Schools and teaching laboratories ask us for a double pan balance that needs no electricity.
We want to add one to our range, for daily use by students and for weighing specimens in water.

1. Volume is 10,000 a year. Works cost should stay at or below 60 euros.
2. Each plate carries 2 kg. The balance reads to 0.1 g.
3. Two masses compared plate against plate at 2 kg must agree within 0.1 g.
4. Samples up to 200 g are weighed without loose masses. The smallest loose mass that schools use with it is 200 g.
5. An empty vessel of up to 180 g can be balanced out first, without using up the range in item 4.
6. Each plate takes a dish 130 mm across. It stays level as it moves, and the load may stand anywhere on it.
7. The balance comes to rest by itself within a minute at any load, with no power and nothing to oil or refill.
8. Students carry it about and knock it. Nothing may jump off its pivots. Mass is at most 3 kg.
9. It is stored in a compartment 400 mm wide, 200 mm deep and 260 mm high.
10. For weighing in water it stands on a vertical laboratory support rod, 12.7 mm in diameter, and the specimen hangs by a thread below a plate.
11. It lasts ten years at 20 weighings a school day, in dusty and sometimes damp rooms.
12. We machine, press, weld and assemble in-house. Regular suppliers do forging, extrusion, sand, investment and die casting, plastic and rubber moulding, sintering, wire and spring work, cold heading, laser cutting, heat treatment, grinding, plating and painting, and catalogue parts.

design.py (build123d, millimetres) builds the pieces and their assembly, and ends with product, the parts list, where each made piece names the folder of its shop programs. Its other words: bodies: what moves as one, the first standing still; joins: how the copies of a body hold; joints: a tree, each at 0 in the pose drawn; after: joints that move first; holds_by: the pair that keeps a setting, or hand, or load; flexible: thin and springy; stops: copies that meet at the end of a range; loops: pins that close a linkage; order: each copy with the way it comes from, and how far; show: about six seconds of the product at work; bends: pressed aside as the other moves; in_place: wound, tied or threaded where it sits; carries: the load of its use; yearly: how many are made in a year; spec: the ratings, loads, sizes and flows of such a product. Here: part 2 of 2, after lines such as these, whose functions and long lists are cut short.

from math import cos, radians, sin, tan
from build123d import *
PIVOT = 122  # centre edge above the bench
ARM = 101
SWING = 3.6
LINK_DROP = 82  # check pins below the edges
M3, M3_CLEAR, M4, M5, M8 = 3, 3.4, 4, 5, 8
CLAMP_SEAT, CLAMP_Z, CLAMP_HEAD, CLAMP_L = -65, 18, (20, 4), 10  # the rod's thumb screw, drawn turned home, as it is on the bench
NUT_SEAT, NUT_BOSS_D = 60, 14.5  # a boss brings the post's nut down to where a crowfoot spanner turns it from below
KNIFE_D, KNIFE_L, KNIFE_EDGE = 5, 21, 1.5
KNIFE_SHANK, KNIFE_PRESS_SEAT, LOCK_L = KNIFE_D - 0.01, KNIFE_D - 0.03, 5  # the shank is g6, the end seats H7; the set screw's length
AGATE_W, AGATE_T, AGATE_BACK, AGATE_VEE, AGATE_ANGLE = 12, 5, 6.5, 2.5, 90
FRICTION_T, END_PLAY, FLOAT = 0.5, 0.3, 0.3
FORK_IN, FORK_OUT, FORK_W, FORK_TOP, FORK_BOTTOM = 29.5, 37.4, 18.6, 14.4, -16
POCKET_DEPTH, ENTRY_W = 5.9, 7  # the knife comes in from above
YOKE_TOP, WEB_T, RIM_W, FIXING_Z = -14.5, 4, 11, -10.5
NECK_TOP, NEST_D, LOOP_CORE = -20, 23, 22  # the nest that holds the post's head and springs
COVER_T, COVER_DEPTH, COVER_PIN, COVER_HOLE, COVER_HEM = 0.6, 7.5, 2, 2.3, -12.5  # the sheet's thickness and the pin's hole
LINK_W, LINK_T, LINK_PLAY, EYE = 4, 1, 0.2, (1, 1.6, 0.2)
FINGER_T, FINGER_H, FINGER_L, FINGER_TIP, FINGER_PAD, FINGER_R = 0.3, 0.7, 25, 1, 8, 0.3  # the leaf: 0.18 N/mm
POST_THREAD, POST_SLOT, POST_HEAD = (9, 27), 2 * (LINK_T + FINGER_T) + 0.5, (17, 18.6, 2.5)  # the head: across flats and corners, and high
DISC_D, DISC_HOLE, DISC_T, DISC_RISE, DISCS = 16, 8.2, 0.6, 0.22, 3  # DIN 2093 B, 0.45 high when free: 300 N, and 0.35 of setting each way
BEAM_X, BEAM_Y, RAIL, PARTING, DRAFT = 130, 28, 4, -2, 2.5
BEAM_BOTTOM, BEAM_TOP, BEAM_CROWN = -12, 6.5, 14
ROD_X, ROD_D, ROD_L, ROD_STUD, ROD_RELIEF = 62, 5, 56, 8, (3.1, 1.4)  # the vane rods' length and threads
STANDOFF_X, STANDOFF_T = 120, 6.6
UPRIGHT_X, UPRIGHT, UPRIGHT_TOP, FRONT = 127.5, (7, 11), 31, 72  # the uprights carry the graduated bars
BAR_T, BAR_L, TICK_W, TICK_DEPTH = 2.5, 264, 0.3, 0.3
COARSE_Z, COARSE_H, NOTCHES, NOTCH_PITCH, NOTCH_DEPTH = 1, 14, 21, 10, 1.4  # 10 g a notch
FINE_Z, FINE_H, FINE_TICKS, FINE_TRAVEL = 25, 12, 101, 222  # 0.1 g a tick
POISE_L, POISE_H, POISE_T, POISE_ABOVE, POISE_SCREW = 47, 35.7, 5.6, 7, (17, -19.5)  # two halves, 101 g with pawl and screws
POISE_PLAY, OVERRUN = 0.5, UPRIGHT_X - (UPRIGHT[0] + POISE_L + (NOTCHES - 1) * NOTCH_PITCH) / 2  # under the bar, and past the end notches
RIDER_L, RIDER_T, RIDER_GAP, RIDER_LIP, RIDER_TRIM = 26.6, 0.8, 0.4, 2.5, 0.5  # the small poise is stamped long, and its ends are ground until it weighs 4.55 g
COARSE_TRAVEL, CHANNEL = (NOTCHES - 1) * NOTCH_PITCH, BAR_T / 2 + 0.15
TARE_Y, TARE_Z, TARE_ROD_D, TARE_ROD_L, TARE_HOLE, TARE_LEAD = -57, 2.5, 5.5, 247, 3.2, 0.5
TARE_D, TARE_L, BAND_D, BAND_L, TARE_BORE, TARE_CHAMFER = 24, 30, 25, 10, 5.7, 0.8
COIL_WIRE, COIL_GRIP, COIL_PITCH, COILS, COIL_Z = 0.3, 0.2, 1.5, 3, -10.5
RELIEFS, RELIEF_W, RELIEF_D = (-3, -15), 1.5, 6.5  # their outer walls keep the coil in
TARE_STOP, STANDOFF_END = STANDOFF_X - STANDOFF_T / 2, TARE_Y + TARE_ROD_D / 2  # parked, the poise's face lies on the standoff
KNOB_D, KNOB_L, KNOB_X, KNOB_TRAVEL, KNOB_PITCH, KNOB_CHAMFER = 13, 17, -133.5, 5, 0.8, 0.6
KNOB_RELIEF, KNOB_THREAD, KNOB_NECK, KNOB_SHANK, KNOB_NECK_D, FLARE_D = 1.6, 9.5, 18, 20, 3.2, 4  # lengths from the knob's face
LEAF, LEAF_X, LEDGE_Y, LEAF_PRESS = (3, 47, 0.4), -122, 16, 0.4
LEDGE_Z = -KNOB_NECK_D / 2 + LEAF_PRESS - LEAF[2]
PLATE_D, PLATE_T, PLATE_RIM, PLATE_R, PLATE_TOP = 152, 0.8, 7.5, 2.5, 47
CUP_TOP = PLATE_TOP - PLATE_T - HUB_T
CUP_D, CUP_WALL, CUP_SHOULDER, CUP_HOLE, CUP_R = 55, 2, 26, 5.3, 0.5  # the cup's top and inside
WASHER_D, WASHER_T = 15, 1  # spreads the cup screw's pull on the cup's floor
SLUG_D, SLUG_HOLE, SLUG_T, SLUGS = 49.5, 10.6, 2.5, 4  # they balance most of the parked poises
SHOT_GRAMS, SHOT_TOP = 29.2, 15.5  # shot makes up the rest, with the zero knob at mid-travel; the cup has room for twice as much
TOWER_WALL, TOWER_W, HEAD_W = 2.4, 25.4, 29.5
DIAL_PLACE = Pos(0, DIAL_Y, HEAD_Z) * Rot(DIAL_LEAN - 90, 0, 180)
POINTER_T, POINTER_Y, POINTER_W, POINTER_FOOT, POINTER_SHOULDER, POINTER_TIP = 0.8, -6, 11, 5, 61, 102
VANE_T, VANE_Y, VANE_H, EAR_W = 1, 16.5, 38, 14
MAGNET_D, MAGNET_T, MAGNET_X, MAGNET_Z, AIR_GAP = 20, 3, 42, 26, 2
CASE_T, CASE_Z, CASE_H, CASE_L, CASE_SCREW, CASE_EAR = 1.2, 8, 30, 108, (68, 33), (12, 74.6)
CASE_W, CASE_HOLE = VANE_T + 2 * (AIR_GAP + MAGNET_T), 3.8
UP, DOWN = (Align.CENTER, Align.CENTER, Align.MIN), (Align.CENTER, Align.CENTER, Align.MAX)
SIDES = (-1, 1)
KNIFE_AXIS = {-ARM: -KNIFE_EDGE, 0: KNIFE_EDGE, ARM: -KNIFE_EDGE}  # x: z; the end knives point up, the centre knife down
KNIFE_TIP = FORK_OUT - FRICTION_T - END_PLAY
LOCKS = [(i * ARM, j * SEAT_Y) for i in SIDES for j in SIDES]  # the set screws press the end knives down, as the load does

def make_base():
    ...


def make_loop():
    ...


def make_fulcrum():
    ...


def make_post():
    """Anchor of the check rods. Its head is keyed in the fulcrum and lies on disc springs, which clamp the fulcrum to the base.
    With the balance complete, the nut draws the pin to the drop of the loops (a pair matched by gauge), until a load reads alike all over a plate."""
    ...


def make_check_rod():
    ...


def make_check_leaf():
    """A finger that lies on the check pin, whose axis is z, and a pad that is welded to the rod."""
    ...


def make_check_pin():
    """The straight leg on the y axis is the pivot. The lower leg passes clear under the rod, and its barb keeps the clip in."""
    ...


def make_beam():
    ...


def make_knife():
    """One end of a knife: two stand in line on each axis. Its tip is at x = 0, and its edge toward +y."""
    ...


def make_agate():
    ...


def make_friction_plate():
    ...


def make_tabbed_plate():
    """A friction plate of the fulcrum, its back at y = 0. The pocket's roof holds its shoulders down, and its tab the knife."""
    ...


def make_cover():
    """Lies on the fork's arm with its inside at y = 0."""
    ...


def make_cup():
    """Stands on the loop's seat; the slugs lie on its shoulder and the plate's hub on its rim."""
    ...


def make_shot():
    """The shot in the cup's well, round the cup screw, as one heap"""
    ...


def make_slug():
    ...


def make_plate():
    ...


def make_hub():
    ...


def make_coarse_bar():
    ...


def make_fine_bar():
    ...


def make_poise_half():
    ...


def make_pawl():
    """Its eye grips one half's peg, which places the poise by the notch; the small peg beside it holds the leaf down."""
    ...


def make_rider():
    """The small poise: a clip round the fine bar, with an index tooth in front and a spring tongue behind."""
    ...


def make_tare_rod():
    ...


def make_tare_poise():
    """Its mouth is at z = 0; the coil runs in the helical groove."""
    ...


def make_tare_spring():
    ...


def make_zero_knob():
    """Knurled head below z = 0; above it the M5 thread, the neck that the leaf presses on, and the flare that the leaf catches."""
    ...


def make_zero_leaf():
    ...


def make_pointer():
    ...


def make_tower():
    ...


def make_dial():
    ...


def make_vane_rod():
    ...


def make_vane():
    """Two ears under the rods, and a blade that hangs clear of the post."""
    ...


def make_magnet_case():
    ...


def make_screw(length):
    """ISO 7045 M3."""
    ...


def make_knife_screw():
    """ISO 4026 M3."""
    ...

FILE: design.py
def make_clamp_screw():
    """DIN 653 M5 x 10."""
    with BuildPart() as screw:
        Cylinder(CLAMP_HEAD[0] / 2, CLAMP_HEAD[1], align=UP)  # knurled
        chamfer(screw.edges().filter_by(GeomType.CIRCLE), 0.5)
        Cylinder(M5 / 2, CLAMP_L, align=DOWN)
    return screw.part

def make_nut():
    """ISO 4032 M8."""
    with BuildPart() as nut:
        with BuildSketch():
            RegularPolygon(13 / 2, 6, major_radius=False)
            Circle(M8 / 2, mode=Mode.SUBTRACT)
        extrude(amount=6.8)
    return nut.part


def make_disc_spring():
    """As fitted, about its middle plane."""
    half = (DISC_T + DISC_RISE) / 2
    with BuildPart() as disc:
        with BuildSketch(Plane.XZ):
            Polygon((DISC_D / 2, -half), (DISC_D / 2, DISC_T - half), (DISC_HOLE / 2, half), (DISC_HOLE / 2, half - DISC_T), align=None)
        revolve(axis=Axis.Z)
    return disc.part


def make_washer():
    """ISO 7093 M5."""
    with BuildPart() as washer:
        Cylinder(WASHER_D / 2, WASHER_T, align=UP)
        Hole(CUP_HOLE / 2)
    return washer.part


def make_magnet():
    with BuildPart() as magnet:
        Cylinder(MAGNET_D / 2, MAGNET_T, align=UP)
        chamfer(magnet.edges().filter_by(GeomType.CIRCLE), 0.2)
    return magnet.part


def make_cover_pin():
    """ISO 8746 2 x 5, as driven: without its grooves"""
    with BuildPart() as pin:
        with BuildSketch(Plane.XZ):
            with BuildLine():
                TangentArc((0, 1.2), (1.75, 0), tangent=(1, 0))
                Polyline((1.75, 0), (COVER_PIN / 2, 0), (COVER_PIN / 2, -4.4), (0.8, -5), (0, -5), (0, 1.2))
            make_face()
        revolve(axis=Axis.Z)
    return pin.part


def make_cup_screw():
    """Spacer bolt M5 x 40: it holds the cup and takes the plate's stud."""
    with BuildPart() as screw:
        with BuildSketch():
            RegularPolygon(8 / 2, 6, major_radius=False)
        extrude(amount=40)
        Cylinder(M5 / 2, 10, align=DOWN)
        with Locations((0, 0, 40)):
            Hole(M5 / 2, 10)
    return screw.part


def make_stud():
    """ISO 13918 PT M5 x 25."""
    with BuildPart() as stud:
        Cylinder(6.5 / 2, 1, align=UP)
        Cylinder(M5 / 2, 25, align=UP)
    return stud.part


BEAM = Pos(0, 0, PIVOT) * Rot(0, SWING, 0)
CENTRE = Pos(0, 0, PIVOT)
LOOPS = [Pos(side * ARM * cos(radians(SWING)), 0, PIVOT - side * ARM * sin(radians(SWING))) * Rot(0, 0, 90 - 90 * side) for side in SIDES]
LINKS = Pos(0, 0, PIVOT - LINK_DROP) * Rot(0, SWING, 0)
RODS = [LINKS * Pos(side * ARM / 2, side * (LINK_T + LINK_PLAY) / 2, 0) for side in SIDES]
ARMS = [(fork_at * Rot(0, 0, turn) * Pos(0, -FORK_OUT, 0), flip) for fork_at, flip in ((LOOPS[0], 180), (LOOPS[1], 180), (CENTRE, 0)) for turn in (180, 0)]  # the last is the tower's
TO_BACK, TO_FRONT, UNDER = Rot(90, 0, 0), Rot(-90, 0, 180), Rot(180, 0, 0)  # z along -y, +y, -z
POISE = BEAM * Pos(COARSE_TRAVEL / 2, FRONT + BAR_T / 2, COARSE_Z + COARSE_H / 2)
TARE = BEAM * Pos(TARE_STOP, TARE_Y, TARE_Z) * Rot(0, 90, 0) * Rot(0, 0, 90)

if __name__ == "__main__":
    knife, agate, friction_plate, cover, loop, cup, plate = make_knife(), make_agate(), make_friction_plate(), make_cover(), make_loop(), make_cup(), make_plate()
    check_rod, vane_rod, poise_half, slug, cup_screw, hub, stud = make_check_rod(), make_vane_rod(), make_poise_half(), make_slug(), make_cup_screw(), make_hub(), make_stud()
    short, long, cover_pin, check_pin, magnet = make_screw(8), make_screw(10), make_cover_pin(), make_check_pin(), make_magnet()
    tabbed_plate, disc_spring, washer, knife_screw, check_leaf = make_tabbed_plate(), make_disc_spring(), make_washer(), make_knife_screw(), make_check_leaf()
    assembly = Compound(children=[
        Pos(0, 0, 0) * make_base(),  # Base-1
        Pos(0, CLAMP_SEAT, CLAMP_Z) * TO_BACK * make_clamp_screw(),  # Clamp screw-1
        CENTRE * make_fulcrum(),  # Fulcrum-1
        Pos(0, 0, PIVOT - LINK_DROP) * make_post(),  # Post-1
        Pos(0, 0, NUT_SEAT) * UNDER * make_nut(),  # Nut-1
        *[CENTRE * Pos(0, 0, NECK_TOP + (k + 0.5) * (DISC_T + DISC_RISE)) * Rot(180 * k, 0, 0) * disc_spring for k in range(DISCS)],  # Disc spring
        BEAM * make_beam(),  # Beam-1
        *[BEAM * Pos(x, side * KNIFE_TIP, z) * Rot(0, 0, 90 * side) * Rot(90 if x else -90, 0, 0) * knife for x, z in KNIFE_AXIS.items() for side in SIDES],  # Knife

        *[BEAM * Pos(x, y, KNIFE_SHANK / 2 - KNIFE_EDGE + LOCK_L) * knife_screw for x, y in LOCKS],  # Knife screw
        *[at * loop for at in LOOPS],  # Loop
        *[at * Pos(0, POCKET_DEPTH - AGATE_T / 2 - 0.1, 0) * Rot(0, flip, 0) * agate for at, flip in ARMS],  # Agate
        *[at * Rot(0, flip, 0) * Pos(0, FRICTION_T, (AGATE_VEE - AGATE_BACK) / 2) * TO_BACK * friction_plate for at, flip in ARMS[:4]],  # Friction plate
        *[at * tabbed_plate for at, _ in ARMS[4:]],  # Tabbed plate
        *[at * cover for at, _ in ARMS[:-1]],  # Cover
        *[at * Pos(0, -COVER_T, FIXING_Z) * TO_BACK * cover_pin for at, _ in ARMS[:-1]],  # Cover pin
        *[at * Pos(0, LINK_T / 2, 0) * TO_BACK * check_rod for at in RODS],  # Check rod
        *[at * Rot(0, 0, turn) * Pos(-ARM / 2, LINK_T / 2 + FINGER_T, 0) * TO_BACK * check_leaf for at in RODS for turn in (0, 180)],  # Check leaf
        *[Pos((LINKS * Pos(x, 0, 0)).position) * check_pin for x in KNIFE_AXIS],  # Check pin
        *[at * cup for at in LOOPS],  # Cup
        *[at * Pos(0, 0, YOKE_TOP + CUP_WALL) * washer for at in LOOPS],  # Cup washer
        *[at * Pos(0, 0, YOKE_TOP + CUP_WALL + WASHER_T) * cup_screw for at in LOOPS],  # Cup screw
        LOOPS[0] * make_shot(),  # Shot-1
        *[LOOPS[0] * Pos(0, 0, CUP_SHOULDER + k * SLUG_T) * slug for k in range(SLUGS)],  # Slug
        *[at * Pos(0, 0, PLATE_TOP) * plate for at in LOOPS],  # Plate
        *[at * Pos(0, 0, CUP_TOP) * hub for at in LOOPS],  # Hub
        *[at * Pos(0, 0, CUP_TOP) * UNDER * stud for at in LOOPS],  # Stud

        BEAM * Pos(0, FRONT, COARSE_Z) * TO_FRONT * make_coarse_bar(),  # Coarse bar-1
        BEAM * Pos(0, FRONT, FINE_Z) * TO_FRONT * make_fine_bar(),  # Fine bar-1
        *[BEAM * Pos(side * UPRIGHT_X, FRONT + BAR_T, z) * TO_FRONT * short for z in (COARSE_Z, FINE_Z) for side in SIDES],  # Bar screw
        *[POISE * way * poise_half for way in (TO_BACK, TO_FRONT)],  # Poise half
        *[POISE * way * Pos(*POISE_SCREW, POISE_T) * long for way in (TO_BACK, TO_FRONT)],  # Poise screw
        POISE * make_pawl(),  # Pawl-1
        BEAM * Pos(FINE_TRAVEL / 2, FRONT + (BAR_T - RIDER_GAP) / 2, FINE_Z) * make_rider(),  # Small poise-1
        BEAM * Pos(0, TARE_Y, TARE_Z) * TO_BACK * make_tare_rod(),  # Tare rod-1
        *[BEAM * Pos(side * STANDOFF_X, TARE_Y - TARE_ROD_D / 2, TARE_Z) * TO_BACK * long for side in SIDES],  # Tare screw
        TARE * make_tare_poise(),  # Tare poise-1
        TARE * make_tare_spring(),  # Tare spring-1
        BEAM * Pos(KNOB_X, 0, 0) * Rot(0, 90, 0) * make_zero_knob(),  # Zero knob-1
        BEAM * Pos(LEAF_X, 0, LEDGE_Z) * make_zero_leaf(),  # Zero leaf-1
        BEAM * make_pointer(),  # Pointer-1
        BEAM * Pos(0, 0, BEAM_CROWN + POINTER_T) * short,  # Pointer screw-1
        CENTRE * make_tower(),  # Tower-1
        CENTRE * Pos(0, -FORK_OUT - TOWER_WALL, FIXING_Z) * TO_BACK * short,  # Tower screw-1
        CENTRE * DIAL_PLACE * make_dial(),  # Dial-1
        *[BEAM * Pos(side * ROD_X, 0, BEAM_BOTTOM) * vane_rod for side in SIDES],  # Vane rod
        BEAM * Pos(0, 0, BEAM_BOTTOM - ROD_L) * make_vane(),  # Vane-1
        *[BEAM * Pos(side * ROD_X, 0, BEAM_BOTTOM - ROD_L - VANE_T) * UNDER * short for side in SIDES],  # Vane screw
        Pos(0, 0, CASE_Z) * make_magnet_case(),  # Magnet case-1
        *[Pos(i * MAGNET_X, VANE_Y + j * CASE_W / 2, MAGNET_Z) * Rot(90 * j, 0, 0) * magnet for i in SIDES for j in SIDES],  # Magnet
        *[Pos(i * CASE_SCREW[0], j * CASE_SCREW[1], CASE_Z) * UNDER * short for i in SIDES for j in SIDES],  # Case screw
    ])


def copies(name, *numbers):
    return [f"{name}-{n}" for n in numbers]


def on_beam(x, y, z):
    return list((BEAM * Pos(x, y, z)).position)


def made(name, material, finish, **more):
    return {name: {"folder": name.lower().replace(" ", "_"), "material": material, "finish": finish, **more}}


def thread(d, pitch, start, end, male=False):
    return {"male": male, "d": d, "pitch": pitch, "from": start, "to": end}


ALONG = [cos(radians(SWING)), 0, -sin(radians(SWING))]  # the beam's length
AGAINST, RISE, SINK = [-v for v in ALONG], [-ALONG[2], 0, ALONG[0]], [ALONG[2], 0, -ALONG[0]]
Y, BACK, ABOVE, BELOW = [0, 1, 0], [0, -1, 0], [0, 0, 1], [0, 0, -1]
TARE_RANGE, KNOB_TURN = [0, 2 * TARE_STOP - TARE_L], 360 * KNOB_TRAVEL / KNOB_PITCH
TARE_TURN = [360 * (relief + side * (RELIEF_W - COIL_WIRE) / 2 - end) / COIL_PITCH for side, relief, end in ((-1, RELIEFS[1], COIL_Z), (1, RELIEFS[0], COIL_Z + COILS * COIL_PITCH))]


def put(names, way, travel):
    return {"put": names, "from": way, "travel": travel}


def bearings(numbers, way):
    """Agates, friction plates, covers and their pins, from one side."""
    return [put(copies(name, *numbers), way, 12) for name in ("Agate", "Friction plate", "Cover", "Cover pin")]


product = {
    "name": "Two-plate trip balance, 2 kg",
    "yearly": 10000,
    "pieces": {
        **made("Base", "aluminium A380", "#dedcd8 paint"),
        **made("Fulcrum", "zinc", "zinc"),
        **made("Post", "cold-heading steel C10C", "zinc steel", threads=[thread(M8, 1.25, *[[0, 0, z] for z in POST_THREAD], True)]),
        **made("Beam", "aluminium A380", "black paint", threads=[thread(M5, KNOB_PITCH, [KNOB_X, 0, 0], [RAIL - BEAM_X, 0, 0]),
                                                                 *[thread(M4, 0.7, [side * ROD_X, 0, BEAM_BOTTOM], [side * ROD_X, 0, BEAM_BOTTOM + ROD_STUD + 1]) for side in SIDES]]),
        **made("Knife", "tool steel O1", "steel"),
        **made("Loop", "zinc", "zinc"),
        **made("Friction plate", "spring steel", "blackened steel"),
        **made("Tabbed plate", "spring steel", "blackened steel"),
        **made("Cover", "stainless steel 304", "stainless steel"),
        **made("Check rod", "phosphor bronze", "bronze"),  # what moves near the magnets is not magnetic
        **made("Check leaf", "phosphor bronze", "bronze", flexible=True),
        **made("Check pin", "stainless spring steel 301", "stainless steel", flexible=True),
        **made("Cup", "ABS", "black plastic"),
        **made("Slug", "mild steel S235", "zinc steel"),
        **made("Plate", "stainless steel 304", "polished stainless steel"),
        **made("Hub", "stainless steel 304", "stainless steel"),
        **made("Coarse bar", "aluminium 5052-H32", "black anodised"),
        **made("Fine bar", "aluminium 5052-H32", "black anodised"),
        **made("Poise half", "zinc", "zinc"),
        **made("Pawl", "stainless spring steel 301", "stainless steel", flexible=True),
        **made("Small poise", "stainless steel 304", "stainless steel", flexible=True),  # quarter-hard strip, and only its tongue bends
        **made("Tare rod", "stainless steel 304", "stainless steel"),
        **made("Tare poise", "free-cutting steel 11SMnPb30", "blackened steel"),
        **made("Tare spring", "stainless spring steel 301", "stainless steel", flexible=True),
        **made("Zero knob", "brass C360", "nickel", threads=[thread(M5, KNOB_PITCH, [0, 0, KNOB_THREAD], [0, 0, KNOB_RELIEF], True)]),
        **made("Zero leaf", "stainless spring steel 301", "stainless steel", flexible=True),
        **made("Pointer", "aluminium 5052-H32", "black anodised"),
        **made("Tower", "zinc", "black paint"),
        **made("Dial", "aluminium 5052-H32", "aluminium"),
        **made("Vane rod", "aluminium 5052-H32", "aluminium", threads=[thread(M4, 0.7, [0, 0, ROD_STUD], [0, 0, ROD_RELIEF[1]], True)]),
        **made("Vane", "aluminium 5052-H32", "aluminium"),
        **made("Magnet case", "steel DC01", "zinc steel"),
        "Agate": {"bought": "polished agate V-bearing 12 x 9 x 5, 90 degrees", "material": "agate", "finish": "#8a7f72 glass", "grams": 1.3},
        "Magnet": {"bought": "MAGNET 20x3"},  # neodymium; unlike poles face each other
        "Nut": {"bought": "ISO4032 M8"},
        "Clamp screw": {"bought": "knurled thumb screw, thin type, DIN 653 M5 x 10, zinc plated steel", "material": "mild steel", "finish": "zinc steel", "grams": 11.4,
                        "threads": [thread(M5, 0.8, [0, 0, -1], [0, 0, -CLAMP_L], True)]},
        "Knife screw": {"bought": "ISO4026 M3x5"},  # nipped to 0.1 N m for setting, then tightened to 0.5 and sealed with thread lock
        "Disc spring": {"bought": "disc spring DIN 2093 B, 16 x 8.2 x 0.6, 410 N", "material": "spring steel 51CrV4", "finish": "blackened steel", "grams": 0.7, "flexible": True},
        "Cup washer": {"bought": "large or penny washer ISO7093 M5, 15 x 1, zinc steel", "material": "mild steel", "finish": "zinc steel", "grams": 1.21},
        "Shot": {"bought": "steel shot 2 mm, zinc plated, by weight", "material": "mild steel", "finish": "zinc steel", "grams": SHOT_GRAMS},
        "Cover pin": {"bought": "grooved pin 2 x 5, round head, steel, ISO 8746", "material": "mild steel", "finish": "zinc steel", "grams": 0.18},
        "Cup screw": {"bought": "hexagon spacer bolt M5 x 40 with a 10 mm stud, brass", "material": "brass", "finish": "brass", "grams": 18.8,
                      "threads": [thread(M5, 0.8, [0, 0, -1], [0, 0, -10], True), thread(M5, 0.8, [0, 0, 40], [0, 0, 30])]},
        "Stud": {"bought": "weld stud M5 x 25, ISO 13918 PT, stainless A2", "material": "stainless steel 304", "finish": "stainless steel", "grams": 3.3,
                 "threads": [thread(M5, 0.8, [0, 0, 2], [0, 0, 25], True)]},
        **{f"{name} screw": {"bought": "ISO7045 M3x8"} for name in ("Bar", "Pointer", "Tower", "Case")},
        "Vane screw": {"bought": "ISO7045 M3x8", "material": "stainless steel 304", "finish": "stainless steel"},
        **{f"{name} screw": {"bought": "ISO7045 M3x10"} for name in ("Poise", "Tare")},
    },
    "bodies": {  # agates and friction plates float 0.3 in their pockets
        "base": ["Base-1"],
        "beam": ["Beam-1", *copies("Knife", *range(1, 7)), *copies("Knife screw", 1, 2, 3, 4), "Coarse bar-1", "Fine bar-1", *copies("Bar screw", 1, 2, 3, 4), "Tare rod-1", *copies("Tare screw", 1, 2), "Zero leaf-1",
                 "Pointer-1", "Pointer screw-1", *copies("Vane rod", 1, 2), "Vane-1", *copies("Vane screw", 1, 2)],
        **{pan: [*[f"{name}-{n}" for name in ("Loop", "Cup", "Cup washer", "Cup screw", "Plate", "Hub", "Stud")], f"Check pin-{2 * n - 1}", *trim,
                 *[c for name in ("Agate", "Friction plate", "Cover", "Cover pin") for c in copies(name, 2 * n - 1, 2 * n)]]
           for pan, n, trim in (("weight pan", 1, ["Shot-1", *copies("Slug", *range(1, SLUGS + 1))]), ("sample pan", 2, []))},
        "weight link": ["Check rod-1", *copies("Check leaf", 1, 2)],
        "sample link": ["Check rod-2", *copies("Check leaf", 3, 4)],
        "large poise": [*copies("Poise half", 1, 2), *copies("Poise screw", 1, 2), "Pawl-1"],
        "small poise": ["Small poise-1"],
        "tare spring": ["Tare spring-1"],
        "tare poise": ["Tare poise-1"],
        "zero knob": ["Zero knob-1"],
    },
    "joins": [
        *[[f"Knife-{n}", "Beam-1", "press"] for n in (3, 4)],
        *[[f"Check leaf-{n}", f"Check rod-{(n + 1) // 2}", "weld"] for n in (1, 2, 3, 4)],  # two laser spots on the pad, in a jig that locates by the eye
        *[[f"Check pin-{n}", holder, "snap"] for n, holder in enumerate(("Loop-1", "Post-1", "Loop-2"), 1)],
        *[[f"Cover pin-{n}", holder, "press"] for n, holder in enumerate(("Loop-1", "Loop-1", "Loop-2", "Loop-2", "Fulcrum-1"), 1)],
        *[[f"Stud-{n}", f"Hub-{n}", "weld"] for n in (1, 2)],  # capacitor discharge
        *[[f"Plate-{n}", f"Hub-{n}", "glue"] for n in (1, 2)],  # acrylic, over the whole disc
        *[[f"Magnet-{n}", "Magnet case-1", "glue"] for n in (1, 2, 3, 4)],
        ["Dial-1", "Tower-1", "glue"],
        ["Pawl-1", "Poise half-1", "clamp"],
        ["Shot-1", "Cup-1", "rests"],
        *[[f"Slug-{n}", f"Slug-{n - 1}" if n > 1 else "Cup-1", "rests"] for n in range(1, SLUGS + 1)],
    ],
    "joints": [
        # The knives only rest in their agates, and can be lifted 1.2 in them
        {"name": "swing", "type": "hinge", "on": "base", "moves": "beam", "at": [0, 0, PIVOT], "axis": Y, "range": [-2 * SWING, 0], "holds_by": "load"},
        *[{"name": f"{side} knife", "type": "hinge", "on": "beam", "moves": f"{side} pan", "at": on_beam(x, 0, 0), "axis": Y} for side, x in (("weight", -ARM), ("sample", ARM))],
        # The eyes roll on the check pins with 0.2 of play
        *[{"name": f"{side} check", "type": "hinge", "on": "base", "moves": f"{side} link", "at": list(LINKS.position), "axis": Y} for side in ("weight", "sample")],
        {"name": "coarse", "type": "slide", "on": "beam", "moves": "large poise", "at": list(POISE.position), "axis": AGAINST, "range": [-OVERRUN, COARSE_TRAVEL + OVERRUN],
         "holds_by": ["Pawl-1", "Coarse bar-1"]},
        {"name": "fine", "type": "slide", "on": "beam", "moves": "small poise", "at": on_beam(FINE_TRAVEL / 2, FRONT, FINE_Z), "axis": AGAINST, "range": [0, FINE_TRAVEL],
         "holds_by": ["Small poise-1", "Fine bar-1"]},
        # Only its grip keeps the coil from turning on the round rod
        {"name": "tare", "type": "slide", "on": "beam", "moves": "tare spring", "at": list(TARE.position), "axis": AGAINST, "range": TARE_RANGE, "holds_by": ["Tare spring-1", "Tare rod-1"]},
        {"name": "fine tare", "type": "screw", "on": "tare spring", "moves": "tare poise", "at": list(TARE.position), "axis": AGAINST, "pitch": COIL_PITCH, "range": TARE_TURN,
         "after": {"tare": TARE_L}},
        {"name": "zero", "type": "screw", "on": "beam", "moves": "zero knob", "at": on_beam(KNOB_X, 0, 0), "axis": AGAINST, "pitch": KNOB_PITCH, "range": [0, KNOB_TURN],
         "holds_by": ["Zero leaf-1", "Zero knob-1"]},
    ],
    "loops": [{"between": [f"{side} link", f"{side} pan"], "at": list((LINKS * Pos(x, 0, 0)).position), "axis": Y} for side, x in (("weight", -ARM), ("sample", ARM))],
    "stops": [
        {"joint": "swing", "at": 0, "between": ["Loop-2", "Base-1"]},
        {"joint": "swing", "at": -2 * SWING, "between": ["Loop-1", "Base-1"]},
        *[{"joint": "coarse", "at": at, "between": ["Poise half-1", "Beam-1"]} for at in (-OVERRUN, COARSE_TRAVEL + OVERRUN)],
        *[{"joint": "fine", "at": at, "between": ["Small poise-1", "Beam-1"]} for at in (0, FINE_TRAVEL)],
        *[{"joint": "tare", "at": at, "between": ["Tare poise-1", "Beam-1"]} for at in TARE_RANGE],
        *[{"joint": "fine tare", "at": at, "between": ["Tare poise-1", "Tare spring-1"]} for at in TARE_TURN],
        {"joint": "zero", "at": 0, "between": ["Zero knob-1", "Beam-1"]},
        {"joint": "zero", "at": KNOB_TURN, "between": ["Zero knob-1", "Zero leaf-1"]},  # forced, the flare bends the leaf aside and the knob comes out
    ],
    "bends": [["Pawl-1", "Coarse bar-1"], ["Zero leaf-1", "Zero knob-1"], *[[f"Check leaf-{n}", f"Check pin-{n // 2 + 1}"] for n in (1, 2, 3, 4)]],
    "order": [
        {"put": ["Base-1"]}, put(["Clamp screw-1"], BACK, 12),
        put(["Fulcrum-1"], ABOVE, 10), *[put([f"Disc spring-{n}"], ABOVE, 40) for n in range(1, DISCS + 1)], put(["Post-1"], ABOVE, 110), put(["Nut-1"], BELOW, 65),
        put(["Agate-5"], Y, 12), put(["Agate-6"], BACK, 12),
        {"group": "beam", "steps": [
            {"put": ["Beam-1"]},
            put(copies("Knife", 1, 3, 5), BACK, 15), put(copies("Knife", 2, 4, 6), Y, 15), put(copies("Knife screw", 1, 2, 3, 4), RISE, 8),
            put(["Zero leaf-1"], RISE, 15), put(["Zero knob-1"], AGAINST, 25),
            put(copies("Vane rod", 1, 2), SINK, 12), put(["Pointer-1"], RISE, 10), put(["Pointer screw-1"], RISE, 12),
            put(copies("Loop", 1, 2), BELOW, 35), *bearings((1, 4), BACK), *bearings((2, 3), Y)]},
        put(["@beam"], ABOVE, 115),
        put(["Tabbed plate-1"], Y, 12), put(["Tabbed plate-2"], BACK, 12), *bearings((5,), Y)[2:],
        {"group": "tower", "steps": [{"put": ["Tower-1"]}, put(["Dial-1"], Y, 10)]},
        put(["@tower"], BACK, 40), put(["Tower screw-1"], BACK, 12),
        put(["Vane-1"], BELOW, 70), put(copies("Vane screw", 1, 2), SINK, 70),
        *[{"group": f"check {n}", "steps": [{"put": [f"Check rod-{n}"]}, put([f"Check leaf-{2 * n - 1}"], Y, 5), put([f"Check leaf-{2 * n}"], BACK, 5)]} for n in (1, 2)],
        *[{"put": [f"@check {n}"], "path": [[7 * v for v in way], [0, 0, -60]]} for n, way in ((1, ALONG), (2, AGAINST))],
        {"put": copies("Check pin", 1, 2, 3), "path": [[0, -11.5, 0], [0, 0, -55]]},
        {"group": "damper", "steps": [{"put": ["Magnet case-1"]}, put(copies("Magnet", 1, 2, 3, 4), ABOVE, 30)]},
        put(["@damper"], BELOW, 45), put(copies("Case screw", 1, 2, 3, 4), BELOW, 15),
        {"group": "coarse", "steps": [{"put": ["Poise half-1"]}, put(["Coarse bar-1"], Y, 10), put(["Pawl-1"], Y, 10), put(["Poise half-2"], Y, 10),
                                      put(["Poise screw-1"], BACK, 14), put(["Poise screw-2"], Y, 14)]},
        {"group": "fine", "steps": [{"put": ["Fine bar-1"]}, put(["Small poise-1"], ALONG, 40)]},
        put(["@coarse"], Y, 20), put(["@fine"], Y, 20), put(copies("Bar screw", 1, 2, 3, 4), Y, 12),
        # The coil is wound down on a mandrel, as a thread insert is, pushed into the bore and let go: it opens into the groove
        {"group": "tare", "steps": [{"put": ["Tare poise-1"]}, {"put": ["Tare spring-1"], "in_place": "opened"}, put(["Tare rod-1"], AGAINST, 245)]},
        put(["@tare"], BACK, 20), put(copies("Tare screw", 1, 2), BACK, 14),
        put(copies("Cup", 1, 2), ABOVE, 40), put(copies("Cup washer", 1, 2), ABOVE, 60), put(copies("Cup screw", 1, 2), ABOVE, 70),
        put(["Shot-1"], ABOVE, 60), *[put([f"Slug-{n}"], ABOVE, 25) for n in range(1, SLUGS + 1)],
        *[step for n in (1, 2) for step in ({"group": f"plate {n}", "steps": [{"put": [f"Hub-{n}"]}, put([f"Stud-{n}"], BELOW, 12), put([f"Plate-{n}"], ABOVE, 12)]},
                                            put([f"@plate {n}"], ABOVE, 30))],
    ],
    "show": [
        {"move": {"zero": KNOB_TURN / 2, "swing": -SWING}, "seconds": 0.9},
        {"move": {"swing": 0}, "seconds": 0.4},
        {"move": {"tare": 90, "swing": -SWING}, "seconds": 0.9},
        {"move": {"swing": 0}, "seconds": 0.4},
        {"move": {"coarse": 130}, "seconds": 1},
        {"move": {"swing": -2 * SWING}, "seconds": 0.4},
        {"move": {"coarse": 120, "swing": 0}, "seconds": 0.5},
        {"move": {"fine": 140, "swing": -4.6}, "seconds": 1},
        {"move": {"swing": -SWING}, "seconds": 0.5},
    ],
    "carries": [{"on": [f"Plate-{n}"], "newtons": 19.6} for n in (1, 2)],
    "spec": {"size": [354, None, 234], "grams": 2350},
}
